Dear design office,

We supply walking robots to university labs and colleges, and sell through dealers who also do the repairs. We now want a humanoid robot of our own, about as tall as a child, for teaching and motion research. We expect to sell 2,000 a year.

Our motion software is written for 23 driven axes: six in each leg, five in each arm and one in the waist. The robot should work at a 750 mm table, stand no taller than 1.45 m and weigh at most 40 kg, so that two people can carry it. It must squat until its thighs are level and rise again, and stand on one leg for a minute. Each arm lifts 2 kg at full stretch, with the palm at least 400 mm from the shoulder. The hands needn't grip, as we strap tools to them.

It works indoors on dry floors, two hours on a charge. Please use the battery that our dealers stock: 182 x 120 x 80 mm, 2.5 kg, 46.8 V (54.6 V full), 9 Ah, with a sprung catch above and below. It must be changed without tools. Students open these machines, so nothing in it may exceed 60 V d.c.

The head carries our usual sensors. The lidar is 65 x 65 x 60 mm, with four M3 threads on 48 x 36 mm in its base. The depth camera is 90 x 25 x 25 mm, with a 1/4-inch tripod thread, and should look at the floor about a metre ahead.

In the lab the robot hangs from a gantry by two straps with 8 mm snap hooks, which lean outward by up to 30 degrees. They catch it when it falls; count that as twice its weight.

A dealer must be able to replace any joint's drive with ordinary hand tools. The robot will sell at about 18,000 dollars, so it may cost us 9,000 to build.

Kind regards,
Head of product

**Design reasoning**

**1. The legs set the loads**

I allow 35 kg for the robot and 4 kg in its hands: 39 kg, or 383 N. Hip to knee is 337 mm and knee to ankle 300 mm. That puts the crown at about 1.32 m and a level forearm at 0.89 m, clear of the table.

| Axis | Case | Needed | Peak / rated |
|---|---|---|---|
| Knee | one foot slips in a squat: 383 N x 0.337 m | 129 N m | 139 / 46 |
| Hip roll | on one leg: 383 x 0.1165 | 45 | 139 / 46 |
| Hip pitch | level squat, weight over mid-thigh: 191 x 0.168 | 32 | 88 / 30 |
| Ankle pitch | weight on the toe's tip: 383 x 0.139 | 53 | 50 / 18 |
| Shoulder | 2 kg at 0.44 m: 8.6, and about 4.6 for the arm | 13.2 | 25 / 9 |

**2. Every axis gets a complete drive in a plain cylinder**

Motors in the trunk with belts to the joints would make light limbs. But 129 N m on an 84 mm pulley is a pull of 3.1 kN, and dealers would have to tension the belts. So each drive is one cartridge with motor, gears, output bearing, encoders and driver board.

There are two sizes: fourteen of 58 mm for arms and ankles, and nine of 84 mm for hips, knees and waist. With the large size everywhere, stators and rotors alone would add 14 x 0.22 = 3.1 kg.

**3. Two planetary stages, and two ratios in one large housing**

A single stage of 5:1 would ask 139 / 5 = 28 N m of the knee's motor. Two stages give 22.5:1, so the motor gives 139 / 22.5 / 0.94 = 6.6 N m. A strain-wave gear is compact, but costs more and takes landing shocks badly.

Knee and hip roll have 22.5:1. Hip pitch, hip yaw and waist have 14.4:1, which turns faster but gives only 88 N m, too little for the knee. Both ratios have their second planets on an 18 mm radius, so they share housing, output carrier and first planets. The small drive is 16:1, with a bought gear set.

At peak the large rotor's surface carries 6.6 / (2π x 0.0295² x 0.020) = 60 kPa. That is high, so peak torque is for seconds only, watched by a thermistor. A crossed roller bearing takes the tilting load, so no drive's output needs a second support.

**4. Links are castings that clamp the drives**

Drives with feet or flanges of their own would need a different housing for each place. Here most links are two die-cast halves that close round the plain cylinder, with 0.4 mm left between them for the screws to draw on. Only friction keeps the body from turning; whether it does at 139 N m must still be worked out. The next link is bolted to the output flange, where dowels carry the torque. At the knee each takes 139 / (4 x 0.018) = 1.93 kN, or 90 MPa on 5 x 4.3 mm of casting that yields at about 160.

The cost aim decides the sharing. Thigh, calf, foot, upper-arm halves and outer forearm fit both sides, and one pelvis half serves front and back.

**5. The knee hangs in a wrought ring**

The thigh ends in a tongue that bends under the full knee torque, to about 170 MPa at its lower screws. The casting alloy would yield, so ring and tongue are one piece of 6061-T6, bolted into the thigh. Three M4 screws draw its slit shut.

**6. The ankle's drives sit in the calf**

One small drive on the pitch axis gives only 25 N m, and a large one would put its mass at the foot. Instead two small drives lie one above the other in the calf and push the heel through rods. Together they pitch the foot with 50 N m; against each other they roll it with 33.

Crank and heel both have 30 mm levers, raised 10 degrees, so the travel of -50 to +30 degrees lies evenly about level. With the foot fully pitched and rolled, the crank's lever on the longer rod falls to about 18 mm, so that rod carries 25 / 0.018 = 1.4 kN. It is 6 mm thick and 205 mm between balls, and buckles at π² x 193,000 x 63.6 / 205² = 2.9 kN.

**7. Battery and straps share one frame**

Load-bearing plastic shells would save a part, but the straps would pull on plastic. Two castings form a box round the battery and clamp waist cone, neck post and shoulder drives. The pack slides in from the left flank, and its catches hook behind the frame.

The lifting eyes stand on lugs of this frame, on steel spacers that pass the plastic cowl. The upright part of a catch is 383 N on each eye. At 30 degrees the sideways part is 221 N, 23.5 mm above the lug: 5.2 N m.

**8. The head hangs its sensors from above**

The lidar hangs upside down between two steel brackets, behind the visor. The camera is aimed 48 degrees down over the visor, at the floor about 1.1 m ahead, but the brow light still stands in its way.

**9. One cable down each limb, through the joints**

Outside loops would catch on gantry and furniture. Supply and bus run from board to board through the hollow shafts. A grommet at each flange that it passes grips the cable, and slack behind the shaft takes the twist. The plugs are wider than the shafts, so they are fitted after the cable is threaded. The motors run straight from the battery, since a raised voltage would break the 60 V limit.

**Making**
- Links: die-cast A380, walls mostly 2.5 mm, 1 degree of draft, with 0.5 mm stock on drive seats for boring.
- Drive housings, caps and covers: turned 6061-T6, anodised.
- Large drives' suns and planets: hobbed 16MnCr5, case-hardened. Ring gears: broached 42CrMo4.
- Knee rings, waist cone, neck post: 6061-T6, milled or turned. Ankle crosses and cranks: milled 42CrMo4.
- Covers: moulded PC-ABS, 2 mm for most and 2.4 mm on the torso. Handle: glass-filled nylon.
- Head brackets: laser-cut and bent steel.
- Soles: cut from rubber sheet. Hands: rubber moulded round an aluminium plate.
- Bought: motors, bearings, small gear sets, rod ends, computer, sensors, fans.

**Assembly**
1. Bond the stator in; fit shaft, rotor and rear cap.
2. Press bearing and lock ring on the loose output carrier, on an anvil. Pressed on in the housing, the force would go through gears or bearing. Then lower the group into the gears.
3. Fit cable tube, magnet, bearing cover and driver board; calibrate the encoders.
4. Lay the waist drive in one pelvis half.
5. Build each leg outward from its hip pitch drive: link, cable, next drive, closing half. Lay both in the pelvis half and close it.
6. Build the arms the same way. Bolt on the waist cone, and close the frame round it, the neck post and the shoulder drives.
7. Add boards, shells, eyes and head; slide in the battery last.

For service, a link's closing half or the knee ring's screws free the drive's body, and the next link's screws its flange. The new drive's zero is then taught.

**Check against the brief**
- 23 axes: met, 12 + 10 + 1.
- Height 1.45 m: met, 1.32 m. Table: met, 0.89 m over 0.75.
- Mass 40 kg: not shown, as 35 kg is an allowance; the model's pieces must be added up. Above 38 kg a slip in a squat with loaded hands would overload the knee.
- Squat and rise: met on torque. With loaded hands the hips are just over their rated torque, so the squat can't be held for long.
- One leg for a minute: met on torque with empty hands, 40 of 46 N m rated, and 45.7 even at the full 40 kg; balance to be tested.
- 2 kg at full stretch: met as a lift, 13.2 of 25 N m, with the palm at 440 mm. It is above the rated 9, so only for a short time; with the forearm level it can be carried on, as the load then takes 4.9 N m at the elbow and the forearm under 3.
- Two hours: to be tested. The pack's 421 Wh allows 210 W on average.
- Dry floors indoors: the soles are rubber; their grip is to be tested.
- Battery without tools: met, but the left arm must be raised.
- 60 V: missed. The full pack gives 54.6 V, but braking motors raise it. The power board needs a brake resistor, on the motors' side of its switch, that cuts in between 54.6 and 60 V; its size has to be worked out.
- Lidar and camera: both sit on their own threads, but the camera's view is partly missed. The brow light hides from its middle lenses what lies more than about 41 degrees down, so light and visor must end lower. The lidar's view through the visor is to be tested.
- Straps: missed, as the eyes have no rating and their rings stand across the straps. 8 mm hooks pass the 12 mm eyes. Their joints stay shut under 5.2 N m and the upright pull only if the eyes are screwed down hard; to be tested. The eyes must become forged ones on broader spacers and lugs, for which the cowl must make room, with their rings in line with the straps. Each must be rated at that slant for the whole catch, as a robot that falls sideways may hang on one strap: 2 x 383 / cos 30° = 885 N.
- Drive replaced with hand tools: missed for 19 of the 23. Hex keys and a cross-head screwdriver free them all, but where the limb's cable runs on through the drive, a plug must come off and be soldered on again. Spring terminals must replace the plugs at each driver board's outlet and at the power board's leg outlet, since bare wires pass the shafts. They must be low, as the boards of the two hip pitch drives lie only 13 mm apart; whether such terminals carry the legs' current and fit under the covers must still be checked.
- Cost: not costed; pieces and moulds must be priced at 2,000 a year against the 9,000 dollars. Shared castings, two drive sizes, one driver board and fixed hands serve it.

Weak spots, all still open:
- With loaded hands the ankle holds the weight only to 131 mm ahead of its axis, 8 mm short of the toe's tip. The buyer must be asked to keep it behind that line in the motion software.
- No drive has a brake, so the robot sinks when power is cut. Each driver board must then short its motor's windings, even without supply, so that it sinks slowly; how fast, and whether it topples, is to be tested.
- The yaw joints have no hard stops, and the chest stops the arm well before the shoulder's inward limit. The controller keeps waist and shoulder yaw within 150 degrees either way and hip yaw within 158, but not with the power off, when a hand can twist the cables: these joints need hard stops. Its inward limit for the shoulder, 91 degrees, must shrink to under 10 while the arm hangs.

**Next**
1. Draw and test the new eyes, the resistor and the slow sinking. The model that follows has none of them yet, and its release waits for all three.
2. Draw the terminals, also still missing there, on the same new driver board. Release waits for them too.
3. Draw the yaw stops and the lower visor, and settle the clamps' grip, mass and cost, also before release.

design.py (build123d, millimetres) builds the pieces and their assembly, and ends with product, the parts list, where each made piece names the folder of its shop programs. Its other words: bodies: what moves as one, the first standing still; joins: how the copies of a body hold; joints: a tree, each at 0 in the pose drawn; loops: pins that close a linkage; couples: gears, screws, belts and cables; cables: drawn only; order: each copy with the way it comes from, and how far; show: about six seconds of the product at work; yearly: how many are made in a year; spec: the ratings, loads, sizes and flows of such a product; drives: what moves each axis; tools: tool points with their payload; balances: it walks, flies, swims or balances. Part 1 of 4:

FILE: design.py
import math
from bisect import bisect
from collections import defaultdict, namedtuple
from functools import cache, partial
from itertools import accumulate

from build123d import *


# ---------------------------------------------------------------- Skeleton
# Each link is drawn in its own frame, for the left side: X forward, Y outward, Z up.
HIP = (0, 64.5, -103)  # pelvis origin to the hip pitch joint
HIP_ROLL = (0, 52, -30.5)
HIP_TILT = 10
HIP_YAW = (25, 0, -124)
KNEE = (-78, 2, -177.5)
SHANK = 300  # knee to ankle
ANKLE_DROP = 17.5  # pitch pin to roll pin
SOLE = 35  # roll pin to the floor
SHOULDER = (0, 100, 292)
SHOULDER_TILT = 16
SHOULDER_ROLL = (0, 38, -14)
SHOULDER_YAW = (0, 6, -103)
ELBOW = (16, 0, -80.5)
WRIST = (100, 2, -10)

SIDES = {"left": 1, "right": -1}
# joint: link that carries it, link that it moves, place, tilt of its frame, axis, range on the left side
LIMB_JOINTS = {
    "hip pitch": ("pelvis", "hip", HIP, (0, 0, 0), "Y", (-145, 165)),
    "hip roll": ("hip", "upper thigh", HIP_ROLL, (0, -HIP_TILT, 0), "X", (-30, 170)),
    "hip yaw": ("upper thigh", "thigh", HIP_YAW, (0, 0, 0), "Z", (-158, 158)),
    "knee": ("thigh", "shank", KNEE, (0, HIP_TILT, 0), "Y", (-5, 165)),
    "ankle pitch": ("shank", "ankle", (0, 0, -SHANK), (0, 0, 0), "Y", (-50, 30)),
    "ankle roll": ("ankle", "foot", (0, 0, -ANKLE_DROP), (0, 0, 0), "X", (-15, 15)),
    "shoulder pitch": ("torso", "shoulder", SHOULDER, (SHOULDER_TILT, 0, 0), "Y", (-177, 153)),
    "shoulder roll": ("shoulder", "shoulder fork", SHOULDER_ROLL, (-SHOULDER_TILT, 0, 0), "X", (-91, 129)),  # the controller's limits: the chest stops the arm near -10 already
    "shoulder yaw": ("shoulder fork", "upper arm", SHOULDER_YAW, (0, 0, 0), "Z", (-150, 150)),
    "elbow": ("upper arm", "elbow", ELBOW, (0, 0, 0), "Y", (-60, 120)),
    "wrist roll": ("elbow", "forearm", WRIST, (0, 0, 0), "X", (-113, 113)),
}
WAIST_RANGE = (-150, 150)
POSE = {
    "hip pitch": (-10, -10), "hip roll": (0, 0), "hip yaw": (0, 0), "knee": (24, 24), "ankle pitch": (-14, -14), "ankle roll": (0, 0),
    "shoulder pitch": (14, 10), "shoulder roll": (17, 14), "shoulder yaw": (0, 0), "elbow": (50, 56), "wrist roll": (0, 0),
}
UNIT = {"X": (1, 0, 0), "Y": (0, 1, 0), "Z": (0, 0, 1)}


def link_name(side, link):
    return link if link in ("pelvis", "torso") else f"{side} {link}"


def link_frames():
    """Where each link stands: the robot faces +y with its soles on the floor."""
    at = {"pelvis": Rot(0, 0, 90), "torso": Rot(0, 0, 90)}
    for k, (side, s) in enumerate(SIDES.items()):
        for joint, (on, moves, (x, y, z), (rx, ry, _), axis, _) in LIMB_JOINTS.items():
            turn = POSE[joint][k] * (1 if axis == "Y" else s)
            at[f"{side} {moves}"] = at[link_name(side, on)] * Pos(x, s * y, z) * Rot(s * rx, ry, 0) * Rot(*(turn * u for u in UNIT[axis]))
    lift = SOLE - min(at[f"{side} foot"].position.Z for side in SIDES)
    return {link: Pos(0, 0, lift) * place for link, place in at.items()}


FRAME = link_frames()

# ---------------------------------------------------------------- Fasteners and holes
PITCH = {2: 0.4, 2.5: 0.45, 3: 0.5, 4: 0.7, 5: 0.8, 6: 1, 6.35: 1.27}
CLEAR = {2: 2.4, 2.5: 2.9, 2.9: 3.2, 3: 3.4, 4: 4.5}
HEAD = {2: 3.8, 2.5: 4.5, 3: 5.5, 4: 7}  # ISO 4762, as high as the thread is thick
BUTTON = {3: (5.7, 1.65, 2), 4: (7.6, 2.2, 2.5)}  # ISO 7380: across, high, key
COUNTERBORE = {2: 4.2, 2.5: 5, 2.9: 6, 3: 6, 4: 7.5}
KEY = {2: 1.5, 2.5: 2, 3: 2.5, 4: 3}
TAPPING, PILOT = 2.9, 2.3  # screws for plastics, and their cored hole
LEAD_IN = 0.3
PRESS, PIN_FIT, TIGHT, BALL_FIT = 0.08, 0.03, 0.02, 0.01  # interference: rings, pins, roller bearings, ball bearings
BOND = 0.06  # play in a seat that is bonded with retaining compound
DRAFT, STOCK = 1, 0.5  # castings and mouldings taper, and have stock on their seats
X, Y, Z = Vector(1, 0, 0), Vector(0, 1, 0), Vector(0, 0, 1)

# A cut starts at "at" and runs along "way". Its kind: drill, flat (a faced circle), ream, bore, tap,
# slot (a cutter moved by "side") or saddle (half a bore that is open toward "side")
Cut = namedtuple("Cut", "kind at way d depth side", defaults=[None])


def polar(r, angle, z=0):
    return Vector(r * math.cos(math.radians(angle)), r * math.sin(math.radians(angle)), z)


def around(count, first=0):
    return [first + k * 360 / count for k in range(count)]


def both(*spots):
    """Each (x, y, ...) and its mirror image across X."""
    return [(x, s * y, *rest) for x, y, *rest in spots for s in (1, -1)]


def axial(at, way, x_dir=None):
    """The plane at a point whose normal is way."""
    way = Vector(way).normalized()
    return Plane(Vector(at), x_dir=x_dir or (X - way * way.X if abs(way.X) < 0.9 else Y - way * way.Y), z_dir=way)


def spot(plane, x, y=0, z=0):
    return plane.origin + plane.x_dir * x + plane.y_dir * y + plane.z_dir * z


def rod(at, way, d, length, seam=None):
    return Solid.make_cylinder(d / 2, length, axial(at, way, seam))


def brick(x0, x1, y0, y1, z0, z1, at=Plane.XY):
    return at * Solid.make_box(x1 - x0, y1 - y0, z1 - z0, Plane((x0, y0, z0)))


def half_section(profile):
    """A sketch in the XZ plane from (radius, z) corners, or from named runs of them."""
    corners = sum(profile.values(), []) if isinstance(profile, dict) else profile
    return Face(Wire.make_polygon([(r, 0, z) for r, z in corners]))


def turned(profile):
    return Solid.revolve(half_section(profile), 360, Axis.Z)


def sleeve(bore, outside, z0, z1, edge=0):
    """The section of a ring, with its edges broken."""
    a, b = bore / 2, outside / 2
    inner = [(a + edge, z1), (a, z1 - edge), (a, z0 + edge), (a + edge, z0)] if bore and edge else [(a, z1), (a, z0)]
    return inner + ([(b - edge, z0), (b, z0 + edge), (b, z1 - edge), (b - edge, z1)] if edge else [(b, z0), (b, z1)])


def outline(circles, z=0, less=0):
    """The taut line round some circles (x, y, radius)."""
    middle = sum((Vector(x, y) for x, y, _ in circles), Vector()) / len(circles)
    rim = sorted(((Vector(x, y, z), r - less) for x, y, r in circles), key=lambda c: math.atan2(c[0].Y - middle.Y, c[0].X - middle.X))
    if len(rim) == 1:
        return Wire.make_circle(rim[0][1], Plane(rim[0][0]).rotated((0, 0, 17)))
    pairs = list(zip(rim, rim[1:] + rim[:1]))
    normals = [math.degrees(math.atan2((b - a).Y, (b - a).X) - math.acos((ra - rb) / (b - a).length)) for (a, ra), (b, rb) in pairs]
    edges = []
    for ((a, ra), (b, rb)), n, following in zip(pairs, normals, normals[1:] + normals[:1]):
        sweep = (following - n) % 360
        edges += [Edge.make_line(a + polar(ra, n), b + polar(rb, n)), Edge.make_three_point_arc(*(b + polar(rb, n + sweep * k / 2) for k in range(3)))]
    return Wire(edges)


def prism(circles, z0, z1, at=Plane.XY):
    return at * Solid.extrude(Face(outline(circles, z0)), (0, 0, z1 - z0))


def taper(circles, z0, z1, at=Plane.XY, draft=DRAFT, edge=0):
    """A boss, rib or pan on that outline at z0, which narrows toward z1 by the draft; edge rounds its rim there."""
    less = abs(z1 - z0) * math.tan(math.radians(draft))
    solid = Solid.make_loft([outline(circles, z0), outline(circles, z1, less)], ruled=True)
    if edge:
        solid = solid.fillet(edge, solid.faces().sort_by(Axis.Z)[-1 if z1 > z0 else 0].edges())
    return at * solid


def grown(circles, by):
    return [(x, y, r + by) for x, y, r in circles]


def cutter(cut):
    """What a cut takes away. Threads stand at their major diameter, and the tap drill runs three pitches deeper."""
    r, deep, plane = cut.d / 2, cut.depth, axial(cut.at, cut.way, cut.side)
    if cut.kind in ("slot", "saddle"):
        return prism([(0, 0, r), (cut.side.length, 0, r)], 0, deep, plane)
    if cut.kind == "tap":
        core, foot = r - PITCH[cut.d] / 2, deep + 3 * PITCH[cut.d]
        profile = [(r, 0), (r, deep), (core, deep), (core, foot), (0, foot + 0.36 * core)]
    elif cut.kind == "bore":
        profile = [(r + LEAD_IN, 0), (r, LEAD_IN), (r, deep), (0, deep)]
    else:
        profile = [(r, 0), (r, deep), (0, deep + (0.36 * r if cut.kind == "drill" else 0))]
    return plane * turned([(0, 0), *profile])


def machine(cuts):
    """Takes the cuts out of the part that is being built."""
    for kinds in (("saddle",), ("flat",), ("slot",), ("bore", "drill", "ream", "tap")):
        if some := [cutter(cut) for cut in cuts if cut.kind in kinds]:
            add(some, mode=Mode.SUBTRACT, clean=False)


def make_screw(d, length, head, key, socket):
    """A screw from the outline of its head."""
    tip = 0.12 * d
    with BuildPart() as screw:
        add(turned([(0, -length), (d / 2 - tip, -length), (d / 2, tip - length), (d / 2, 0), *head, (0, head[-1][1])]))
        with BuildSketch(Plane.XY.offset(head[-1][1])):
            RegularPolygon(key / 2, 6, major_radius=False)
        extrude(amount=-socket, mode=Mode.SUBTRACT)
    return screw.part


def make_cap_screw(d, length):
    r = HEAD[d] / 2
    return make_screw(d, length, [(r, 0), (r, 0.9 * d), (r - 0.09 * d, d)], KEY[d], 0.55 * d)


def make_button_screw(d, length):
    across, high, key = BUTTON[d]
    return make_screw(d, length, [(across / 2, 0), (across / 2, 0.15 * high), (0.455 * across, 0.4 * high), (0.2 * across + 0.1, high)], key, 0.6 * high)


def make_tapping_screw(length):
    with BuildPart() as screw:
        add(turned([(0, -length), (0.3, -length), (TAPPING / 2, 2.3 - length), (TAPPING / 2, 0), (2.75, 0), (2.75, 1.4), (1.8, 2.4), (0, 2.4)]))
        with BuildSketch(Plane.XY.offset(2.4)):
            Rectangle(2.8, 0.7)
            Rectangle(0.7, 2.8)
        extrude(amount=-1.3, mode=Mode.SUBTRACT)
    return screw.part


def make_ring(bore, outside, width, edge=0):
    with BuildPart() as ring:
        with BuildSketch(Plane.XZ):
            Polygon(*sleeve(bore, outside, 0, width, edge), align=None)
        revolve(axis=Axis.Z)
    return ring.part


def make_pin(d, length):
    return make_ring(0, d, length, LEAD_IN)


# ---------------------------------------------------------------- Sculpted bodies
LEAN = math.tan(math.radians(1.5))  # at the parting every sculpted wall leans inward


def arch(x, y0, y1, top, n, foot, slope):
    """Half a section across X: y0 to y1 wide at height foot, reaching to top. n: 2 an ellipse, 3 full, 6 nearly square."""
    y, half, high = (y0 + y1) / 2, (y1 - y0) / 2, top - foot
    lean = min(slope * abs(high), 0.6 * half)
    turns = [k * math.pi / 200 for k in range(201)]
    rise = [abs(math.sin(t)) ** (2 / n) if 0 < k < 200 else 0 for k, t in enumerate(turns)]
    fine = [(y + (half - lean * r) * math.copysign(abs(math.cos(t)) ** (2 / n), math.cos(t)), foot + high * r) for t, r in zip(turns, rise)]
    run = [0, *accumulate(math.dist(a, b) for a, b in zip(fine, fine[1:]))]
    marks = [(bisect(run, s := run[-1] * k / 16) - 1, s) for k in range(1, 16)]
    between = [[u + (v - u) * (s - run[i]) / (run[i + 1] - run[i]) for u, v in zip(fine[i], fine[i + 1])] for i, s in marks]
    ways = [Vector(0, -lean, way * high).normalized() * (run[-1] / 16) for way in (1, -1)]
    return Edge.make_spline([Vector(x, *p) for p in (fine[0], *between, fine[-1])], ways, parameters=list(range(17)), scale=False)


def rounded(row, depth, how):
    """Rows that close an end over depth: as a "dome", or as a barrel about "z"."""
    x, y0, y1, z0, z1, n0, n1, mid = row
    y, out = (y0 + y1) / 2, []
    for f in (0.12, 0.2, 0.3, 0.4, 0.5, 0.6, 0.7, 0.8, 0.87, 0.93, 0.97, 0.99, 1):
        fz = f if how == "dome" else 1 - (1 - f) ** 4 * 1.3
        out.append((x + depth * (1 - math.sqrt(1 - f * f)), y + (y0 - y) * f, y + (y1 - y) * f, mid + (z0 - mid) * fz, mid + (z1 - mid) * fz, n0, n1, mid))
    return out


def even(rows):
    """Rows at even steps, on curves that pass through the given ones and never overshoot them."""
    steps = [math.hypot(b[0] - a[0], max(abs(v - u) for u, v in zip(a[1:5], b[1:5]))) for a, b in zip(rows, rows[1:])]
    rates = [[(v - u) / h for u, v in zip(a, b)] for a, b, h in zip(rows, rows[1:], steps)]
    slopes = [rates[0], *([2 * p * q / (p + q) if p * q > 0 else 0 for p, q in zip(a, b)] for a, b in zip(rates, rates[1:])), rates[-1]]
    out, count = [], min(max(len(rows) + 6, round(sum(steps) / 14)), 30)
    for i in range(count):
        s, k = i * sum(steps) / (count - 1), 0
        while k < len(steps) - 1 and s > steps[k]:
            s, k = s - steps[k], k + 1
        t, h = s / steps[k], steps[k]
        out.append([(1 + 2 * t) * (1 - t) ** 2 * a + t * (1 - t) ** 2 * h * p + t * t * (3 - 2 * t) * b + t * t * (t - 1) * h * q for a, b, p, q in zip(rows[k], rows[k + 1], slopes[k], slopes[k + 1])])
    return out


def body(rows, at, side, wall=0, start=None, end=None, skirt=0.5):
    """A smooth solid along X through rows (x, y0, y1, z0, z1, n or (n below, n above), mid).
    side 1 or -1 gives the half above or below mid, with a skirt past it; 0 gives the whole.
    With wall it is the room inside. start, end: (depth, "dome" or "z") closes that end."""
    rows = [(*r[:5], *(r[5] if isinstance(r[5], tuple) else (r[5], r[5])), r[6] if len(r) > 6 else 0) for r in rows]
    slope = lambda rows, k, i: (rows[min(k + 1, len(rows) - 1)][i] - rows[max(k - 1, 0)][i]) / (rows[min(k + 1, len(rows) - 1)][0] - rows[max(k - 1, 0)][0])
    rows = [(r[0], *(r[i] + wall * math.hypot(1, slope(rows, k, i)) * (1 if i % 2 else -1) for i in range(1, 5)), *r[5:]) for k, r in enumerate(rows)]
    for way, how in ((1, start), (-1, end)):
        first, *rest = rows[::way]
        first = (first[0] + way * (wall if how else -bool(wall)), *first[1:])
        rows = ((rounded(first, way * (how[0] - wall), how[1]) if how else [first]) + rest)[::way]
    rows, sections = even(rows), []
    for k, (x, y0, y1, z0, z1, n0, n1, mid) in enumerate(rows):
        steep = LEAN * min(math.hypot(1, max(abs(slope(rows, k, 1)), abs(slope(rows, k, 2)))), 4)
        foot = mid - side * (skirt + bool(wall))
        below, above = (arch(x, y0, y1, top, n, foot, steep) if side != -s else Edge.make_line((x, y0, foot), (x, y1, foot)) for s, top, n in ((-1, z0, n0), (1, z1, n1)))
        sections.append(at * Wire([above, below] if side >= 0 else [below, above]))
    return Solid.make_loft(sections)


def mirrored(*rows):
    """Rows (x, half width, z0, z1, ...) of a body that is the same on both sides."""
    return [(x, -half, half, *rest) for x, half, *rest in rows]


def band(corners, at, reach=400):
    """A prism across Y on corners (x, z)."""
    return at * Solid.extrude(Face(Wire.make_polygon([(x, -reach, z) for x, z in corners])), (0, 2 * reach, 0))


def wedge(x0, x1, at, side, draft=DRAFT, high=110):
    """All between x0 and x1, narrowing away from the parting on that side."""
    t = math.tan(math.radians(draft))
    return band([(x0 - 60 * t, -60 * side), (x1 + 60 * t, -60 * side), (x1 - high * t, high * side), (x0 + high * t, high * side)], at)


def within(solid, limit):
    return max((solid & limit).solids(), key=lambda s: s.volume)


def barrel(a, b, d, at, side):
    """A cylinder that lies in the parting from a to b, with draft on its ends."""
    along = spot(at, *b) - spot(at, *a)
    plane = Plane(spot(at, *a), x_dir=along, z_dir=at.z_dir)
    return within(rod(spot(plane, -5), along, d, along.length + 10, at.z_dir * -side), wedge(0, along.length, plane, side, high=d * 0.6))


# ---------------------------------------------------------------- Castings and mouldings
class Form:
    """A piece out of a two-part mould. It lies on one side of the plane "at", or of the parting line (x, z) in it.
    skin: its outer bodies. room: what the core hollows out, less the ribs; ways: bores and notches that the core forms;
    reach: what stands past the parting; dents: recesses, windows and holes that the cavity forms;
    slide: a side core and the way that it leaves; cuts: what is machined."""
    slide = None

    def __init__(self, at, side, skin, room=(), ribs=(), ways=(), reach=(), dents=(), cuts=(), parting=((-900, 0), (900, 0)), gap=0):
        self.at, self.side, self.gap, self.parting = at, side, gap, [(x, z + side * gap) for x, z in parting]
        self.skin, self.room, self.ribs, self.ways, self.reach, self.dents, self.cuts = map(list, (skin, room, ribs, ways, reach, dents, cuts))

    def behind(self):
        return band([*self.parting, (900, -900 * self.side), (-900, -900 * self.side)], self.at, 900)

    def void(self):
        """The room, with its ribs and bosses left standing."""
        rooms = self.room
        for rib in self.ribs:
            rooms = [solid for room in rooms for solid in (room - rib).solids()]
        return rooms

    def screw_heads(self, seam, ear=False, cored=False):
        """Bosses whose recess takes a screw's head; the hole is cored in plastics and drilled in metal."""
        s, well = self.side, COUNTERBORE[seam.d] / 2
        for x, y, z in seam.spots:
            seat = z + s * seam.grip
            self.ribs.append(taper(seam.boss(x, y, well + 1.3), z - s * seam.skirt, z + s * seam.high, self.at, -DRAFT))
            self.dents.append(taper([(x, y, well)], seat, seat + s * seam.high, self.at, -DRAFT))
            if ear:
                self.skin.append(taper([(x, y, seam.ear)], z - s * 2, seat + s * 0.6, self.at))
            if cored:
                self.dents.append(taper([(x, y, CLEAR[seam.d] / 2)], z - s * 0.5, seat + s, self.at, -DRAFT))
            else:
                self.cuts.append(Cut("drill", spot(self.at, x, y, z - s * seam.skirt), self.at.z_dir * s, CLEAR[seam.d], seam.grip + seam.skirt + 0.5))
        return self

    def screw_threads(self, seam, ear=False):
        """Bosses that are tapped, or cored for a screw that cuts its own thread."""
        s, deep = self.side, seam.length - seam.grip + 1
        for x, y, z in seam.spots:
            self.ribs.append(taper(seam.boss(x, y, seam.d + 0.1), z - s * seam.skirt, z + s * seam.high, self.at, -DRAFT))
            if ear:
                self.skin.append(taper([(x, y, seam.ear)], z - s * 2, z + s * (deep - 2 * PITCH[seam.d] - 0.2), self.at))
            if seam.d == TAPPING:  # cored down to the wall
                axes = [Axis(spot(self.at, *Vector(x, y, z + s) + polar(0.7, a)), self.at.z_dir * s) for a in around(4)]
                deep = min(max((hit - axis.position).dot(axis.direction) for hit, _ in self.room[0].find_intersection_points(axis)) for axis in axes) + 0.8
                self.ways.append(taper([(x, y, PILOT / 2 + 0.05)], z - s * (seam.skirt + 0.7), z + s * deep, self.at, 0.6))
            else:
                self.cuts.append(Cut("tap", spot(self.at, x, y, z - s * seam.skirt), self.at.z_dir * s, seam.d, deep + seam.skirt))
        return self

    def screws(self, seam, **how):
        return self.screw_heads(seam, **how) if self.side == seam.head else self.screw_threads(seam, **how)


class Seam:
    """Screws across a joint face: spots (x, y, z) on the plane "at", the side that their heads are on, and how far from the face these bear.
    skirt: how far the bosses are drawn past the face, where that is the parting; tie: how far they are drawn outward, into the wall beside them."""

    def __init__(self, at, spots, head, d, length, grip, high=70, skirt=3, tie=0):
        self.at, self.head, self.d, self.length, self.grip, self.high, self.skirt, self.tie = at, head, d, length, grip, high, skirt, tie
        self.spots, self.ear = [(*p, 0)[:3] for p in spots], COUNTERBORE[d] / 2 + 0.9

    def boss(self, x, y, r):
        return [(x, y, r)] + [(x, y + math.copysign(self.tie, y), r - 1.2)] * bool(self.tie)

    def seats(self):
        return [spot(self.at, x, y, z + self.head * self.grip) for x, y, z in self.spots]


def blank(form):
    """The piece as it leaves the mould."""
    with BuildPart() as piece:
        for solid in form.skin:
            add(solid, clean=False)
        for solid in (form.behind(), *form.void(), *form.ways):
            add(solid, mode=Mode.SUBTRACT, clean=False)
        for solid in form.reach:
            add(solid, clean=False)
        for solid in form.dents:
            add(solid, mode=Mode.SUBTRACT, clean=False)
        if form.slide:
            add(form.slide[0], mode=Mode.SUBTRACT, clean=False)
    return piece.part


def finished(form):
    with BuildPart() as piece:
        add(blank(form), clean=False)
        machine(form.cuts)
    return piece.part


def other_hand(piece):
    return mirror(piece, about=Plane.XZ)


# ---------------------------------------------------------------- Drives
# A cartridge in its own frame: the output flange is z = 0 and the motor lies below it.
PRESSURE_ANGLE = 25
BACKLASH = 0.05  # taken off each tooth
GEAR_PLAY = 0.2  # beside each planet
ROTOR_BEARING = (10, 19, 5)  # ISO 15 ball bearing 6800
ROTOR_BOSS = 23
LIP, LIP_BORE = 1, 16  # behind each rotor bearing
FLOAT, NIP = 0.2, 0.15  # free behind the rear rotor bearing; under the cover, so that its screws clamp the output bearing
MID_WALL = 2
MOTOR_ROOM, END_GAP, AIR_GAP = 20, 0.5, 0.5  # for the frameless motor, between mid wall and rear cap; free at each end and round the rotor
ROTOR_WALL, ROTOR_WEB, ROTOR_HUB = 3, 3, 12.5  # magnets with their yoke, the disc that carries them, and its hub across
GROOVE_WALL = 1.5  # round the groove in the large rear cap
NOSE, COVER_GAP = 2, 0.5  # the flange stands so far out of its bearing, and of the bearing's cover
SPIGOT = (14, 2.5)  # the pilot on each output flange
# The two encoders lie on either side of the rear bearing. The output's ring has two poles and turns in the driver board's bore;
# the rotor's ring has ten, whose field dies away close to it, and turns inside the rotor over a board of its own
ROTOR_MAGNET, OUTPUT_MAGNET, MAGNET_GAP, TUBE_END = (17, 2.5), (11, 4), 0.5, 2.5  # across and wide; free round each; the cable tube stands so far behind the board's posts
SENSOR_D, SENSOR_BORE, SENSOR_T = 27.5, 14, 1  # the rotor's sensor board, on two ears of the rear cap's boss
*SENSOR_SCREWS, SENSOR_WAY = (polar(11.75, a) for a in (90, 270, 210))  # its screws, and where its jacketed lead passes the boss
SENSOR_PLUG = Vector(-9, -17.5)  # the mouth of that lead's socket, under the driver board
BOARD_D, BOARD_BORE, BOARD_T = 54, 12, 1.6  # one driver board serves every drive
BOARD_SCREWS, POST_D, POST_HIGH = [polar(22.5, a) for a in around(3, 90)], 5.5, 3
GAP_PAD, GAP_PAD_AT = (7, 32, POST_HIGH), Rot(0, 0, 30) * Pos(12, 0)  # leads the bridge's heat into the rear cap
PLUG_IN, PLUG_OUT = Vector(7.4, -23), Vector(-7.4, -23)  # the mouths of the two XT30 sockets
BUS_IN, BUS_OUT = polar(25.5, 190), polar(25.5, 173)  # and of the two RS-485 sockets
PHASES, PHASE_R = {"U": 128, "V": 150, "W": 172}, 24.6  # where the motor's leads are soldered
PHASE_ANGLE, PHASE_HOLE = 30, 5  # the motor's leads pass the rear cap here

Stage = namedtuple("Stage", "module sun planet ring planets width pin needle")
Motor = namedtuple("Motor", "d bore stack head slots poles")  # stack: the laminations' length; head: how far the coils stand out at each end


class Drive:
    def __init__(self, size, gearing, d, bearing, stator, first, second, plate, tube, case_screw, flange_screw, rated, peak, speed, grams):
        self.size, self.gearing, self.d, self.bearing, self.stator, self.first, self.second = size, gearing, d, bearing, stator, first, second
        self.tube, self.case_screw, self.flange_screw, self.rated, self.peak, self.speed, self.grams = tube, case_screw, flange_screw, rated, peak, speed, grams
        self.geared = size == "Large"
        self.bore = tube + 0.5
        self.ring1_d = round(first.module * (first.ring + 2.5) + 4.5)
        self.hub_d = bearing[0] + 4
        self.hub_wall, self.bolt_length = (5, 14) if flange_screw == 4 else (4.5, 12)
        # planes, from the flange down
        self.z_bearing = -NOSE - bearing[2]
        self.z_joint = self.z_bearing - 1
        self.z_carrier = self.z_bearing - 1.5
        self.z_plate = self.z_carrier - second.width - 2 * GEAR_PLAY
        self.z_ring = self.z_plate - 1
        self.z_first = self.z_plate - plate
        self.z_wall = self.z_first - first.width - 2 * GEAR_PLAY
        self.z_motor = self.z_wall - MID_WALL - END_GAP - MOTOR_ROOM / 2
        self.z_cap = self.z_motor - MOTOR_ROOM / 2 - END_GAP
        self.z_rear = self.z_cap - 1
        self.z_back = self.z_cap - 2.5
        self.z_board = self.z_back - POST_HIGH
        self.z_front_bearing = self.z_wall - LIP - ROTOR_BEARING[2]
        self.z_rear_bearing = self.z_back + LIP
        self.z_tube = self.z_board - TUBE_END
        self.z_magnet = self.z_motor - ROTOR_WEB / 2 - ROTOR_MAGNET[1]
        self.z_sensor = self.z_magnet - MAGNET_GAP - SENSOR_T
        # the winding heads: their bore and outside, how far they reach from the motor's middle, and how deep they lie in grooves of housing and cap
        self.heads, self.head_reach = (stator.bore + 2, stator.d - 4), stator.stack / 2 + stator.head
        self.groove, self.groove_r = self.head_reach - MOTOR_ROOM / 2, (self.heads[0] / 2 - END_GAP, self.heads[1] / 2 + END_GAP)
        self.z_bulge = self.z_cap - self.groove - GROOVE_WALL
        # patterns
        self.pin_circle = orbit(second)
        self.pins = [polar(self.pin_circle, a) for a in around(second.planets, 180)]
        self.bolts = [polar(self.pin_circle, a) for k, a in enumerate(around(3 * second.planets, 180)) if k % 3]
        self.cover_screws = [polar((d + bearing[1]) / 4, a) for a in around(4, 45)]
        self.cap_screws = [polar((d + stator[0]) / 4, a) for a in around(4, 45)]
        self.phase_way = polar(sum(self.heads) // 4, PHASE_ANGLE)
        self.pin2_length = 2 * math.ceil((SPIGOT[1] - self.z_plate - GEAR_PLAY) / 2)
        self.pin1_length = 2 * ((plate + first.width) // 2)
        self.pin_top = self.z_plate + GEAR_PLAY + self.pin2_length


def orbit(stage):
    return stage.module * (stage.sun + stage.planet) / 2


def reduction(stage):
    return 1 + stage.ring / stage.sun


LARGE_FIRST = Stage(0.8, 16, 20, 56, 3, 7, 4, 7)  # tooth counts and modules
LARGE = dict(size="Large", d=84, bearing=(50, 66, 8), stator=Motor(75, 60, 20, 3, 27, 30), first=LARGE_FIRST, plate=4, tube=7, case_screw=3, flange_screw=4, grams=(245, 135, 80))
# 16 : 1, 14.4 : 1 and 22.5 : 1, greased for life; the motors give 1.7 and 6.6 N m at their peak, of which the gears pass 94%.
SMALL = Drive("Small", "Small", 58, (35, 46, 5), Motor(50, 36, 15, 2.5, 18, 20), Stage(0.7, 18, 14, 46, 4, 5, 3, 5), Stage(0.7, 16, 20, 56, 3, 6, 4, 7), 3, 6, 2, 3, 9, 25, 2120, (105, 55, 24))
FAST = Drive(gearing="Fast", second=Stage(0.9, 25, 15, 55, 4, 8, 5, 8), rated=30, peak=88, speed=1830, **LARGE)
STRONG = Drive(gearing="Strong", second=Stage(0.9, 16, 24, 64, 4, 8, 5, 8), rated=46, peak=139, speed=1150, **LARGE)


def tooth_corners(module, teeth, root, tip, thicker):
    """For each tooth, three points up one involute flank and three down the other."""
    pitch, alpha = module * teeth / 2, math.radians(PRESSURE_ANGLE)
    base = pitch * math.cos(alpha)
    involute = lambda r: math.tan(a := math.acos(min(base / r, 1))) - a
    half = lambda r: math.degrees((math.pi * module / 2 + thicker) / (2 * pitch) + involute(pitch) - involute(r))
    radii = (pitch - root * module, pitch, pitch + tip * module)
    return [[tuple(polar(r, a - half(r)))[:2] for r in radii] + [tuple(polar(r, a + half(r)))[:2] for r in radii[::-1]] for a in around(teeth)]


@cache
def gear_face(module, teeth, root=1.25, tip=1, thicker=-BACKLASH):
    corners = tooth_corners(module, teeth, root, tip, thicker)
    edges = []
    for tooth, following in zip(corners, corners[1:] + corners[:1]):
        edges += [Edge.make_three_point_arc(*tooth[:3]), Edge.make_line(*tooth[2:4]), Edge.make_three_point_arc(*tooth[3:]), Edge.make_line(tooth[5], following[0])]
    return Face(Wire(edges))


RING_TEETH = dict(root=1, tip=1.25, thicker=BACKLASH)


def housing_profile(D):
    r, seat, first, motor, ball, e = D.d / 2, D.bearing[1] / 2, D.ring1_d / 2, D.stator[0] / 2 + 0.02, (ROTOR_BEARING[1] - BALL_FIT) / 2, LEAD_IN
    ledge, wall = D.z_motor + D.stator.stack / 2, D.z_wall - MID_WALL
    groove = [(D.groove_r[0], wall), (D.groove_r[0], wall + D.groove)] if D.groove else []  # round the first ring gear
    return dict(
        front=[(seat + e, D.z_joint), (seat, D.z_joint - e), (seat, D.z_ring), (first + e, D.z_ring), (first, D.z_ring - e), (first, D.z_wall), (LIP_BORE / 2, D.z_wall)],
        seat=[(LIP_BORE / 2, D.z_wall - LIP), (ball, D.z_wall - LIP), (ball, D.z_front_bearing + e), (ball + e, D.z_front_bearing)],
        well=[(ROTOR_BOSS / 2, D.z_front_bearing), (ROTOR_BOSS / 2, wall), *groove, (motor - 1, wall + D.groove), (motor - 1, ledge)],
        motor=[(motor, ledge), (motor, D.z_rear + e), (motor + e, D.z_rear)],
        outside=[(r - e, D.z_rear), (r, D.z_rear + e), (r, D.z_joint - e), (r - e, D.z_joint)],
    )


CAP_SCREW = 2


def housing_cuts(D):
    return [Cut("tap", p + Z * D.z_joint, -Z, D.case_screw, 2.5 * D.case_screw) for p in D.cover_screws] + [Cut("tap", p + Z * D.z_rear, Z, CAP_SCREW, 5.5) for p in D.cap_screws]


def make_housing(D):
    with BuildPart() as housing:
        revolve(half_section(housing_profile(D)), axis=Axis.Z)
        machine(housing_cuts(D))
    return housing.part


def cover_profile(D):
    r, seat, lip, e = D.d / 2 - 0.1, D.bearing[1] / 2, (D.bearing[0] + D.bearing[1]) / 4 + 1, LEAD_IN
    foot = D.z_joint + NIP
    return dict(inside=[(seat + e, foot), (seat, foot + e), (seat, -NOSE), (lip, -NOSE), (lip, -COVER_GAP)], outside=[(r - 0.5, -COVER_GAP), (r, -COVER_GAP - 0.5), (r, foot + e), (r - e, foot)])


def cover_seat(D):
    return D.z_joint + 4


def cover_cuts(D):
    top = [p - Z * COVER_GAP for p in D.cover_screws]
    return [Cut("flat", p, -Z, COUNTERBORE[D.case_screw], -COVER_GAP - cover_seat(D)) for p in top] + [Cut("drill", p, -Z, CLEAR[D.case_screw], -D.z_joint) for p in top]


def make_bearing_cover(D):
    with BuildPart() as cover:
        revolve(half_section(cover_profile(D)), axis=Axis.Z)
        machine(cover_cuts(D))
    return cover.part


def cap_profile(D):
    r, pilot, ball, top, e = D.d / 2, D.stator[0] / 2 - 0.02, (ROTOR_BEARING[1] - BALL_FIT) / 2, D.z_rear_bearing + ROTOR_BEARING[2], LEAD_IN
    (a, b), floor, w = D.groove_r, D.z_cap - D.groove, GROOVE_WALL
    return dict(
        inside=[(ball + e, D.z_sensor), (ball + e, top), (ball, top - e), (ball, D.z_rear_bearing - FLOAT), (LIP_BORE / 2, D.z_rear_bearing - FLOAT), (LIP_BORE / 2, D.z_back)],
        bulge=[(a - w, D.z_back), (a - w, D.z_bulge), (b + w, D.z_bulge), (b + w, D.z_back)] if D.groove else [],
        outside=[(r, D.z_back), (r, D.z_rear), (pilot, D.z_rear), (pilot, D.z_cap - e), (pilot - e, D.z_cap)],
        groove=[(b, D.z_cap), (b, floor), (a, floor), (a, D.z_cap)] if D.groove else [],
        boss=[(SENSOR_D / 2, D.z_cap), (SENSOR_D / 2, D.z_sensor)],
    )


def cap_cuts(D):
    back, ears, seat, tool = Z * D.z_back, Z * D.z_sensor, D.z_rear_bearing + ROTOR_BEARING[2], 12
    cuts = [*(Cut("drill", p + back, Z, CLEAR[CAP_SCREW], 3) for p in D.cap_screws), *(Cut("tap", p + Z * D.z_board, Z, 2, 6) for p in BOARD_SCREWS)]
    if D.groove:  # the leads run inward from the groove, under the board
        cuts.append(Cut("slot", D.phase_way + Z * D.z_bulge, Z, PHASE_HOLE, D.z_cap - D.z_bulge + 0.5, polar(BOARD_D / 2, PHASE_ANGLE) - D.phase_way))
    else:
        cuts.append(Cut("drill", D.phase_way + back, Z, PHASE_HOLE, 3))
    cuts += [Cut("slot", ears + Vector(s * (POST_D + tool) / 2, -SENSOR_D / 2), -Z, tool, D.z_sensor - seat, Y * SENSOR_D) for s in (1, -1)]
    return cuts + [*(Cut("tap", p + ears, -Z, 2, D.z_sensor - D.z_back + 1) for p in SENSOR_SCREWS), Cut("drill", SENSOR_WAY + Z * seat, -Z, 2, seat - D.z_back + 0.5)]


def make_rear_cap(D):
    with BuildPart() as cap:
        revolve(half_section(cap_profile(D)), axis=Axis.Z)
        with BuildSketch(Plane.XY.offset(D.z_back)):
            with Locations(*BOARD_SCREWS):
                Circle(POST_D / 2)
        extrude(amount=D.z_board - D.z_back)
        machine(cap_cuts(D))
    return cap.part


def ring_profile(D, second):
    """Knurled and pressed into the housing. The second ring stands out of it, centres the cover and backs the output bearing."""
    stage, e = D.second if second else D.first, LEAD_IN
    bore = stage.module * (stage.ring / 2 - 1) - 0.2  # the broach cuts the teeth's tips too
    if not second:
        r = (D.ring1_d + PRESS) / 2
        return dict(inside=[(bore, D.z_first), (bore, D.z_wall)], outside=[(r - e, D.z_wall), (r, D.z_wall + e), (r, D.z_first)])
    r, pilot, recess, top = (D.bearing[1] + PRESS) / 2, D.bearing[1] / 2 - 0.02, D.bearing[1] / 2 - 2.2, D.z_carrier - GEAR_PLAY
    return dict(inside=[(recess, D.z_bearing), (recess, top), (bore, top), (bore, D.z_ring)], outside=[(r - e, D.z_ring), (r, D.z_ring + e), (r, top), (pilot, top), (pilot, D.z_bearing)])


def make_ring_gear(D, second):
    stage = D.second if second else D.first
    with BuildPart() as ring:
        revolve(half_section(ring_profile(D, second)), axis=Axis.Z)
        extrude(gear_face(stage.module, stage.ring, **RING_TEETH), amount=D.z_wall - 1, dir=Z, mode=Mode.SUBTRACT)
    return ring.part


def make_gear(module, teeth, width, bore):
    with BuildPart() as gear:
        extrude(gear_face(module, teeth), amount=width, dir=Z)
        Cylinder(bore / 2, 3 * width, mode=Mode.SUBTRACT)
    return gear.part


def make_planet(stage):
    return make_gear(stage.module, stage.planet, stage.width, stage.needle)


def sun_length(D):
    return D.z_carrier - GEAR_PLAY - D.z_first


def sun_profile(D):
    """Where it sits in the first carrier, its teeth are turned down to a spline."""
    pitch, step, top = D.second.module * D.second.sun / 2, D.z_plate - D.z_first, sun_length(D)
    return [(D.bore / 2, top), (D.bore / 2, 0), (pitch - LEAD_IN, 0), (pitch, LEAD_IN), (pitch, step), (pitch + D.second.module, step), (pitch + D.second.module, top)]


def make_sun(D):
    with BuildPart() as sun:
        extrude(gear_face(D.second.module, D.second.sun), amount=sun_length(D), dir=Z)
        revolve(half_section([(r + 0.5 * (r > D.second.module * D.second.sun / 2), z) for r, z in sun_profile(D)]), axis=Axis.Z, mode=Mode.INTERSECT)
    return sun.part


def shaft_planes(D):
    """The pinion's front and back, the bearing's shoulder and the shaft's end."""
    return D.z_first - GEAR_PLAY, D.z_wall - LIP + 0.4, D.z_wall - LIP, D.z_rear_bearing - 0.5


SHAFT_COLLAR = 10.7


def journal_profile(D, stock=0):
    _, back, shoulder, end = shaft_planes(D)
    r, e = (ROTOR_BEARING[0] + BALL_FIT) / 2 + stock, LEAD_IN + stock
    return [(r - e, end), (r, end + e), (r, shoulder), (SHAFT_COLLAR / 2, shoulder), (SHAFT_COLLAR / 2, back)]


def make_rotor_shaft(D):
    """The first sun is cut on the shaft."""
    front, back, _, end = shaft_planes(D)
    with BuildPart() as shaft:
        revolve(half_section([(0, back), (0, end), *journal_profile(D)]), axis=Axis.Z)
        extrude(Pos(0, 0, back) * gear_face(D.first.module, D.first.sun), amount=front - back, dir=Z)
        Cylinder(D.bore / 2, 200, mode=Mode.SUBTRACT)
    return shaft.part


def plate_d(D):
    return round(2 * orbit(D.first) + D.first.pin + 4)


def plate_cuts(D):
    return [Cut("ream", polar(orbit(D.first), a, D.z_plate), -Z, D.first.pin - PIN_FIT, D.z_plate - D.z_first + 0.5) for a in around(D.first.planets)]


SPLINE = dict(root=0.7, tip=0.1, thicker=0.04)


def make_first_carrier(D):
    """The second sun floats in a spline in its middle."""
    with BuildPart() as plate:
        with BuildSketch(Plane.XY.offset(D.z_first)):
            Circle(plate_d(D) / 2)
            add(gear_face(D.second.module, D.second.sun, **SPLINE), mode=Mode.SUBTRACT)
        extrude(amount=D.z_plate - D.z_first)
        machine(plate_cuts(D))
    return plate.part


def output_profile(D):
    r, pilot, e = (D.bearing[0] + TIGHT) / 2, SPIGOT[0] / 2 - 0.02, LEAD_IN
    return dict(
        inside=[(D.tube / 2 + 0.02, SPIGOT[1]), (D.tube / 2 + 0.02, D.z_carrier)],
        outside=[(D.hub_d / 2, D.z_carrier), (D.hub_d / 2, D.z_bearing), (r, D.z_bearing), (r, -e), (r - e, 0), (pilot, 0), (pilot, SPIGOT[1] - 0.5), (pilot - 0.5, SPIGOT[1])],
    )


def output_cuts(D):
    through = 0.5 - D.z_carrier
    return [Cut("ream", p, -Z, D.second.pin - PIN_FIT, through) for p in D.pins] + [Cut("tap", p, -Z, D.flange_screw, through + 1) for p in D.bolts]


def make_output_carrier(D):
    with BuildPart() as carrier:
        revolve(half_section(output_profile(D)), axis=Axis.Z)
        machine(output_cuts(D))
    return carrier.part


def lock_profile(D):
    return sleeve(D.bearing[0] + TIGHT - PRESS, D.hub_d + 1, 0, NOSE)


def make_lock_ring(D):
    """Pressed on the flange's nose; the link that is bolted there holds it against the bearing's inner ring."""
    with BuildPart() as ring:
        revolve(half_section(lock_profile(D)), axis=Axis.Z)
    return ring.part


# Bearings are drawn as their two rings, without balls or rollers
def make_ball_race(size, inner):
    bore, outside, width = size
    step = outside - bore
    return make_ring(bore, bore + 0.32 * step, width, 0.25) if inner else make_ring(bore + 0.37 * step, outside, width, 0.25)


def tube_length(D):
    return round(SPIGOT[1] - D.z_tube)


def make_cable_tube(D):
    return make_ring(D.tube - 1, D.tube, tube_length(D))


def make_roller_race(D, inner):
    bore, outside, width = D.bearing
    r = (bore + outside) / 4
    with BuildPart() as race:
        add(turned(sleeve(bore, 2 * r - 0.1, D.z_bearing, -NOSE, LEAD_IN) if inner else sleeve(2 * r + 0.1, outside, D.z_bearing, -NOSE, LEAD_IN)))
    return race.part


# Laminations, windings and magnets are drawn as plain rings
def make_stator(D):
    z, half = D.z_motor, D.stator.stack / 2
    with BuildPart() as stator:
        add(turned(sleeve(D.stator.bore, D.stator.d, z - half, z + half, LEAD_IN)))
        add(turned(sleeve(*D.heads, z - D.head_reach, z + D.head_reach, 1)))
    return stator.part


def make_rotor(D):
    d, bore, z, half = D.stator.bore - 2 * AIR_GAP, ROTOR_BEARING[0] - TIGHT, D.z_motor, D.stator.stack / 2
    front, back = D.z_front_bearing, D.z_rear_bearing + ROTOR_BEARING[2]
    with BuildPart() as rotor:
        add(turned(sleeve(d - 2 * ROTOR_WALL, d, z - half, z + half)))
        add(turned(sleeve(bore, ROTOR_HUB, back, front)))
        add(turned(sleeve(bore + 1, d - 1, z - ROTOR_WEB / 2, z + ROTOR_WEB / 2)))
    return rotor.part


def reducer_rolls(stage, first, z0, z1, pin_top):
    """A bought set's planets, drawn at their pitch circles, on their pins."""
    spots = [polar(orbit(stage), a) for a in around(stage.planets, first)]
    return [rod(p + Z * z0, Z, stage.module * stage.planet - 0.1, z1 - z0) for p in spots] + [rod(p + Z * z1, Z, stage.pin, pin_top - z1) for p in spots]


def make_reducer_ring(D):
    first, second, r = D.first.module * D.first.ring / 2, D.second.module * D.second.ring / 2, (D.bearing[1] - BOND) / 2
    with BuildPart() as ring:
        add(turned([(r - 2.2, D.z_bearing), (r - 2.2, D.z_carrier), (second, D.z_carrier), (second, D.z_plate), (first, D.z_plate), (first, D.z_wall), (D.ring1_d / 2 - 0.5, D.z_wall), (D.ring1_d / 2 - 0.5, D.z_ring), (r - LEAD_IN, D.z_ring), (r, D.z_ring + LEAD_IN), (r, D.z_bearing)]))
    return ring.part


def make_reducer_sun(D):
    with BuildPart() as sun:
        revolve(half_section(sleeve(ROTOR_BEARING[0] + BOND, D.first.module * D.first.sun - 0.1, D.z_wall + GEAR_PLAY, D.z_first - GEAR_PLAY)), axis=Axis.Z)
    return sun.part


def make_reducer_stage(D):
    with BuildPart() as stage:
        add(turned(sleeve(D.bore, plate_d(D), D.z_first, D.z_plate)))
        add(turned(sleeve(D.bore, D.second.module * D.second.sun - 0.1, D.z_plate, D.z_carrier - GEAR_PLAY)))
        add(reducer_rolls(D.first, 0, D.z_wall + GEAR_PLAY, D.z_first - GEAR_PLAY, D.z_first))
    return stage.part


def make_reducer_output(D):
    with BuildPart() as output:
        add(make_output_carrier(D))
        add(reducer_rolls(D.second, 180, D.z_plate + GEAR_PLAY, D.z_carrier - GEAR_PLAY, SPIGOT[1]))
    return output.part


def shaft_profile(D, stock=0):
    front, *_, end = shaft_planes(D)
    return [(D.bore / 2, front), (D.bore / 2, end), *sleeve(0, ROTOR_BEARING[0] + BALL_FIT + 2 * stock, end, front, LEAD_IN + stock)[2:]]


def make_plain_shaft(D):
    with BuildPart() as shaft:
        revolve(half_section(shaft_profile(D)), axis=Axis.Z)
    return shaft.part


def make_gap_pad():
    with BuildPart() as pad:
        Box(*GAP_PAD, align=(Align.CENTER, Align.CENTER, Align.MIN))
    return pad.part


def make_driver_board():
    with BuildPart() as board:
        with BuildSketch():
            Circle(BOARD_D / 2)
            Circle(BOARD_BORE / 2, mode=Mode.SUBTRACT)
            with Locations(*BOARD_SCREWS):
                Circle(1.1, mode=Mode.SUBTRACT)
            with Locations(*(polar(PHASE_R, a) for a in PHASES.values())):
                Circle(0.7, mode=Mode.SUBTRACT)
        extrude(amount=BOARD_T)
    return board.part


def make_sensor_board():
    with BuildPart() as board:
        with BuildSketch():
            Circle(SENSOR_D / 2)
            Circle(SENSOR_BORE / 2, mode=Mode.SUBTRACT)
            with Locations(*SENSOR_SCREWS):
                Circle(1.1, mode=Mode.SUBTRACT)
        extrude(amount=SENSOR_T)
    return board.part

# ---------------------------------------------------------------- What all links share
# Most links are a pair of die castings: one is bolted to the flange before it, and together they clamp the next drive.
# Each drive is set in its clamp by a gauge, and its zero is taught afterwards. Every metal thread gets threadlocker.
WALL, SHELL = 2.5, 2  # walls of castings and of mouldings
JOINT = 0.12  # between a cover's rim and what it meets, where its gate is cut off
DOWN = Plane((0, 0, 0), x_dir=-Z, z_dir=X)  # x runs down a limb, z forward
UP = Plane((0, 0, 0), x_dir=Z, z_dir=X)
SPLIT = 0.4  # between two halves that clamp a drive, so that their screws can draw them shut

# Each joint's drive, and its flange in the frame of the link that it turns
FLANGES = {
    "waist": (FAST, axial((0, 0, 20), Z, X)),
    "hip pitch": (FAST, axial((0, 3.5, 0), Y, polar(1, 0) * -math.sin(math.radians(HIP_TILT)) + Z * math.cos(math.radians(HIP_TILT)))),
    "hip roll": (STRONG, axial((38, 0, 0), X, Z)),
    "hip yaw": (FAST, axial((0, 0, -8), -Z, X)),
    "knee": (STRONG, axial((0, 21, 0), Y, X)),
    "shoulder pitch": (SMALL, axial((0, 2, 0), Y, Z)),
    "shoulder roll": (SMALL, axial((31, 0, 0), X, Z)),
    "shoulder yaw": (SMALL, axial((0, 0, -6), -Z, X)),
    "elbow": (SMALL, axial((0, 23, 0), Y, X)),
    "wrist roll": (SMALL, axial((2, 0, 0), X, -Y)),
}


def proud(joint):
    """How far a joint's flange stands from its origin."""
    return FLANGES[joint][1].origin.length


def hub_cuts(D, flange, across):
    """The face that is bolted to a flange: pilot bore, dowel holes and screw holes."""
    n, through = flange.z_dir, D.hub_wall + 2
    return [
        Cut("flat", spot(flange, 0, 0, -2.5), n, across, 2.5), Cut("bore", flange.origin, n, SPIGOT[0], through),
        *(Cut("ream", spot(flange, *p), n, D.second.pin + TIGHT, through) for p in D.pins),
        *(Cut("drill", spot(flange, *p), n, CLEAR[D.flange_screw], through) for p in D.bolts),
    ]


def saddle(a, b, d, at, side, mouth=12):
    """Half a bore from a to its open end b, in the casting on that side."""
    along = spot(at, *a) - spot(at, *b)
    return Cut("saddle", spot(at, *b), along.normalized(), d, along.length, at.z_dir * -side * mouth)


def shelf(form, D, x, reach):
    """Finishes a hub that lies across the parting at x: its other half stands out of the casting, and a cutter passes behind it for the screws' heads."""
    at, s, tool = form.at, form.side, 12
    form.reach.append(within(rod(spot(at, x - 3), at.x_dir, 2 * reach, 14, at.z_dir * s), band([(x - 0.8, s * 0.4), (x + D.hub_wall + 0.8, s * 0.4), (x + D.hub_wall + 0.2, -s * 34), (x - 0.2, -s * 34)], at)))
    wide, deep = D.pin_circle + 2, D.pin_circle + 4
    form.cuts.append(Cut("slot", spot(at, x + D.hub_wall + tool / 2, -wide, -s * (reach + 1)), at.z_dir * s, tool, reach + 1 + deep, at.y_dir * 2 * wide))
    return form


def cover_form(D, circles, rim, top, edge, notch=None):
    """A cap over a drive's board, in the drive's frame; two of the board's screws hold it."""
    at, foot = Plane.XY.offset(rim), D.z_board - BOARD_T - rim
    form = Form(at, -1, [taper(circles, 0.5, top - rim, at, edge=edge)], [taper(grown(circles, -SHELL), 1, top - rim + SHELL, at, edge=edge - SHELL)], ways=[notch] if notch else [])
    for x, y, _ in BOARD_SCREWS[1:]:
        form.reach.append(taper([(x, y, 3.2)], foot, top - rim + SHELL / 2, at, -DRAFT))
        form.dents += [taper([(x, y, COUNTERBORE[2] / 2)], foot - COVER_FOOT, top - rim - 1, at, -DRAFT), taper([(x, y, CLEAR[2] / 2)], foot + 0.5, foot - COVER_FOOT - 1, at, -DRAFT)]
    return form


COVER_FOOT = 2


# ---------------------------------------------------------------- Hip and shoulder links
# Drawn about the roll axis (X). They part on the plane through that axis and the top of the pitch hub.
class Knuckle:
    def __init__(self, pitch, offset, tilt, slant, D, outside, ends, rows, tip, top_screws, ear_screws, screw):
        self.D, self.outside, self.ends, self.rows, self.tip = D, outside, ends, rows, tip
        self.place = Pos(offset) * Rot(0, -tilt, 0)
        self.hub_drive, flange = FLANGES[pitch]
        self.flange = Plane(self.place.inverse() * flange.location)
        self.at = Plane((0, 0, 0), x_dir=Z * math.cos(math.radians(slant)) - Y * math.sin(math.radians(slant)), z_dir=Y * math.cos(math.radians(slant)) + Z * math.sin(math.radians(slant)))
        off = D.d / 2 + screw[0] + 0.2
        self.top, self.ears = Seam(self.at, top_screws, 1, *screw, tie=9), Seam(self.at, [(-off, y) for y in ear_screws], 1, *screw)


HIP_LINK = Knuckle("hip pitch", HIP_ROLL, HIP_TILT, 31, STRONG, 91, (-31, 36.5), [
    (-14, -24, 30, -40, 38, (5, 3)), (4, -28, 34, -52, 42, (5, 3)), (22, -29, 34.5, -52, 42, (5, 3)), (44, -29, 34.5, -42, 31, (5, 2.8)), (62, -27, 34, -31, 18.5, (5, 2.6)), (86, -22, 32, -26, 14, (4, 2.4))], 18, ((47, -22), (47, 30.3)), (-8, 18), (4, 16, 7))
SHOULDER_LINK = Knuckle("shoulder pitch", SHOULDER_ROLL, 0, 36, SMALL, 64, (-29, 29.5), [
    (-10, -23, 23, -27, 26, (4, 3)), (3, -27, 27, -38, 29.5, (4, 3)), (16, -28.6, 28.6, -39, 29.5, (4, 3.2)), (30, -28.7, 28.7, -32, 23, (4, 3.2)), (39, -28, 28, -26, 17, (4, 3)), (59, -26.5, 26.5, -21, 13, (4, 2.8))], 15, ((42, -20), (33, 20.5)), (-8, 14), (2.5, 10, 4.5))
SHOULDER_CLOCK = SHOULDER_LINK.at.x_dir


@cache
def knuckle_form(link, side):
    """side -1: the inner half, which has the hub."""
    at, D, (x0, x1), flange, end = link.at, link.D, link.ends, link.flange, (link.tip, "dome")
    form = Form(at, side, [barrel((0, x0), (0, x1), link.outside, at, side), body(link.rows, at, side, end=end)], [body(link.rows, at, side, WALL, end=end)], gap=SPLIT * (side > 0))
    form.ways.append(barrel((0, x0 - 2), (0, x1 + 2), D.d - 2 * STOCK, at, side))
    form.cuts.append(saddle((0, x0 - 1), (0, x1 + 1), D.d, at, side))
    if side < 0:
        beyond = lambda z: brick(-100, 100, -100, 100, -60, z, flange)
        form.skin[1] = form.skin[1].cut(beyond(-STOCK)).solid()
        form.ribs.append(beyond(link.hub_drive.hub_wall))
        form.cuts += hub_cuts(link.hub_drive, flange, link.hub_drive.d + 14)
    return form.screws(link.top).screws(link.ears, ear=True)


@cache
def hip_cap_form():
    rim = HIP_LINK.ends[0] - 0.2 - proud("hip roll")
    return cover_form(STRONG, [(0, 0, 43)], rim, rim - 19, 9)


# ---------------------------------------------------------------- Upper thigh
YAW_AT = DOWN.offset(HIP_YAW[0])
YAW_FLANGE = proud("hip yaw") - HIP_YAW[2]  # down from the roll axis
YAW_BAND = (97, YAW_FLANGE - 1.5)
YAW_SEAM = Seam(YAW_AT, both((102.5, 45), (113.5, 45), (124.5, 45)), -1, 3, 12, 5)
HIP_PLATE = proud("hip roll") - HIP_YAW[0] + STRONG.hub_wall
HIP_SHIELD_AT = YAW_AT.offset(HIP_PLATE)
HIP_SHIELD_SEAM = Seam(HIP_SHIELD_AT, both((44, 37)), -1, TAPPING, 13, STRONG.hub_wall + STOCK)
HIP_SHIELD = mirrored((-44, 43.5, 0, 21, 2.8), (6, 43.8, 0, 24, 2.7), (60, 46, 0, 31, 2.5), (YAW_BAND[1], 47.6, 0, 31, 2.3))  # the front of the upper thigh
HIP_RIBS = ((-16, 26, 3, 14.5), (26, 12, 2.6, 20))  # start, across, half thickness, height
YAW_CABLE = 64


@cache
def upper_thigh_form():
    at, top, under = YAW_AT, YAW_FLANGE + FAST.z_back, HIP_PLATE - STRONG.hub_wall - STOCK
    form = Form(at, 1, [taper([(0, 0, 44.5), *both((YAW_BAND[1] - 3, 45.7, 3))], -0.5, HIP_PLATE, at), barrel((YAW_CABLE - 4, 0), (YAW_BAND[1] - 0.6, 0), 91, at, 1)])
    form.skin += [taper([(x, s * y, r), (75, s * y, r)], HIP_PLATE - 1, HIP_PLATE + high, at, 2) for x, y, r, high in HIP_RIBS for s in (1, -1)]
    form.ways += [barrel((YAW_CABLE - 1, 0), (YAW_BAND[1] + 2, 0), FAST.d - 2 * STOCK, at, 1), band([(-60, -1), (top + 6, -1), (top - 12, under), (-60, under)], at, 55)]
    form.dents.append(taper([(YAW_CABLE - 6, 0, 4), (YAW_CABLE + 1, 0, 4)], HIP_PLATE + 3, 60, at, -DRAFT))
    form.cuts += [saddle((top - 6, 0), (YAW_BAND[1] + 1, 0), FAST.d, at, 1), *hub_cuts(*FLANGES["hip roll"], 94)]
    form.cuts += [Cut("drill", spot(at, x, y, under), X, CLEAR[TAPPING], 7) for x, y, _ in HIP_SHIELD_SEAM.spots]
    return form.screws(YAW_SEAM)


@cache
def yaw_band_form():
    a, b = YAW_BAND
    form = Form(YAW_AT, -1, [barrel((a, 0), (b, 0), 91, YAW_AT, -1)], ways=[barrel((a - 2, 0), (b + 2, 0), FAST.d - 2 * STOCK, YAW_AT, -1)], gap=SPLIT)
    form.cuts.append(saddle((a - 1, 0), (b + 1, 0), FAST.d, YAW_AT, -1))
    return form.screws(YAW_SEAM, ear=True)


@cache
def hip_shield_form():
    at, start = HIP_SHIELD_AT, (43.5, "z")
    return Form(at, 1, [within(body(HIP_SHIELD, at, 1, start=start), wedge(-60, YAW_BAND[1] - 0.5, at, 1))], [body(HIP_SHIELD, at, 1, SHELL, start=start)], gap=JOINT).screws(HIP_SHIELD_SEAM)


@cache
def yaw_cover_form():
    """Flat toward -Y, where the upper thigh's plate rises."""
    flat, rim = HIP_PLATE - STRONG.hub_wall - STOCK - 0.5, FAST.z_back - 0.2
    at, top = Plane.XY.offset(rim), FAST.z_board - 11.5 - rim
    cone = lambda less: at * turned([(0, 0.5 + less), (42 - less, 0.5 + less), (42 - less - 0.1, -4 + less / 2), (29 - less / 2, top + less), (0, top + less)])
    form = Form(at, -1, [within(cone(0), wedge(-flat, 60, Plane(at.origin, x_dir=Y, z_dir=Z), -1))], [cone(SHELL)])
    form.ways += [taper([(p.X, p.Y, 2.6)], 1, -2.4, at) for p in FAST.cap_screws]
    x, y, foot = BOARD_SCREWS[0].X, BOARD_SCREWS[0].Y, FAST.z_board - BOARD_T - rim
    form.reach.append(taper([(x, y, 3.2)], foot, top + SHELL / 2, at, -DRAFT))
    form.dents += [taper([(x, y, COUNTERBORE[2] / 2)], foot - COVER_FOOT, top - 1, at, -DRAFT), taper([(x, y, CLEAR[2] / 2)], foot + 0.5, foot - COVER_FOOT - 1, at, -DRAFT)]
    return form


# ---------------------------------------------------------------- Thigh
KNEE_X, KNEE_Z = -KNEE[2], KNEE[0]  # on the plane DOWN
KNEE_ROOM = 52.5
THIGH_TOP = proud("hip yaw")
THIGH_PARTING = ((-900, 0), (24, 0), (200, -40), (900, -40))
THIGH = mirrored((5, 44, -44, 46, 2.1, 0), (30, 43, -46, 45, 2.2, -1.5), (65, 39.5, -47.5, 36, 2.5, -9.5), (100, 36, -47.5, 22, 2.8, -17.5), (135, 33.5, -47, 4, 3, -25), (165, 32.5, -47, -12, 3, -32), (192, 31.5, -47, -22, 3, -38))
THIGH_SEAM = Seam(DOWN, both((22, 37.5, 0), (108, 30, -19)), -1, TAPPING, 13, 5, tie=9)
SCOOP, SCOOP_FLOOR = [(90, 0, 25), (150, 0, 25)], -44.5  # the hollow behind the knee
RING_WIDTH, TONGUE, TONGUE_WELL = 33, (-32, -16), 6.5
TONGUE_SCREWS = both((62, 9), (104, 9))  # the ring's tongue is bolted inside the thigh
THIGH_RIB = 1.6  # half the width of the ribs that tie its bosses to the hub, to each other and to the flanks
RING_SCREWS = (-10, 0, 10)
RING_SCREW_R = 46.5


@cache
def thigh_form():
    at, hub = DOWN, THIGH_TOP + FAST.hub_wall
    form = Form(at, -1, [within(body(THIGH, at, -1, skirt=2), wedge(THIGH_TOP - 1.3, 160, at, -1))], [within(body(THIGH, at, -1, WALL, skirt=2), wedge(hub + 1, 170, at, -1))], parting=THIGH_PARTING)
    form.ribs += [taper(grown(SCOOP, WALL), SCOOP_FLOOR + WALL, -60, at, -20), *(taper([(x, y, 4.5)], TONGUE[0] + STOCK, -60, at, -2) for x, y in TONGUE_SCREWS)]
    runs = [((hub, y), (x, y)) for x, y in TONGUE_SCREWS[2:]] + [both((x, 45)) for x, _ in TONGUE_SCREWS[::2]]
    form.ribs += [taper([(x, y, THIGH_RIB) for x, y in run], TONGUE[0] - STOCK, -60, at, -2) for run in runs]
    form.dents += [taper(SCOOP, SCOOP_FLOOR, -60, at, -20), rod(spot(at, KNEE_X, -50, KNEE_Z), Y, 2 * KNEE_ROOM, 100, -X), taper(both((119, RING_WIDTH / 2 - 1.5, 2), (170, RING_WIDTH / 2 - 1.5, 2)), -36, -60, at, -DRAFT)]
    form.cuts += hub_cuts(*FLANGES["hip yaw"], 96)
    for x, y in TONGUE_SCREWS:
        form.cuts += [Cut("flat", spot(at, x, y, TONGUE[0] + 2), -X, 12, 2), Cut("tap", spot(at, x, y, TONGUE[0]), -X, 4, 7.8)]
    return shelf(form.screws(THIGH_SEAM), FAST, THIGH_TOP, 27)


@cache
def thigh_cover_form():
    at = DOWN
    form = Form(at, 1, [within(body(THIGH, at, 1, skirt=2), wedge(THIGH_TOP, 189, at, 1))], [body(THIGH, at, 1, SHELL, skirt=2)], parting=THIGH_PARTING)
    form.ways.append(rod(spot(at, KNEE_X, -40, KNEE_Z), Y, 2 * KNEE_ROOM, 80, -X))
    return form.screws(THIGH_SEAM)
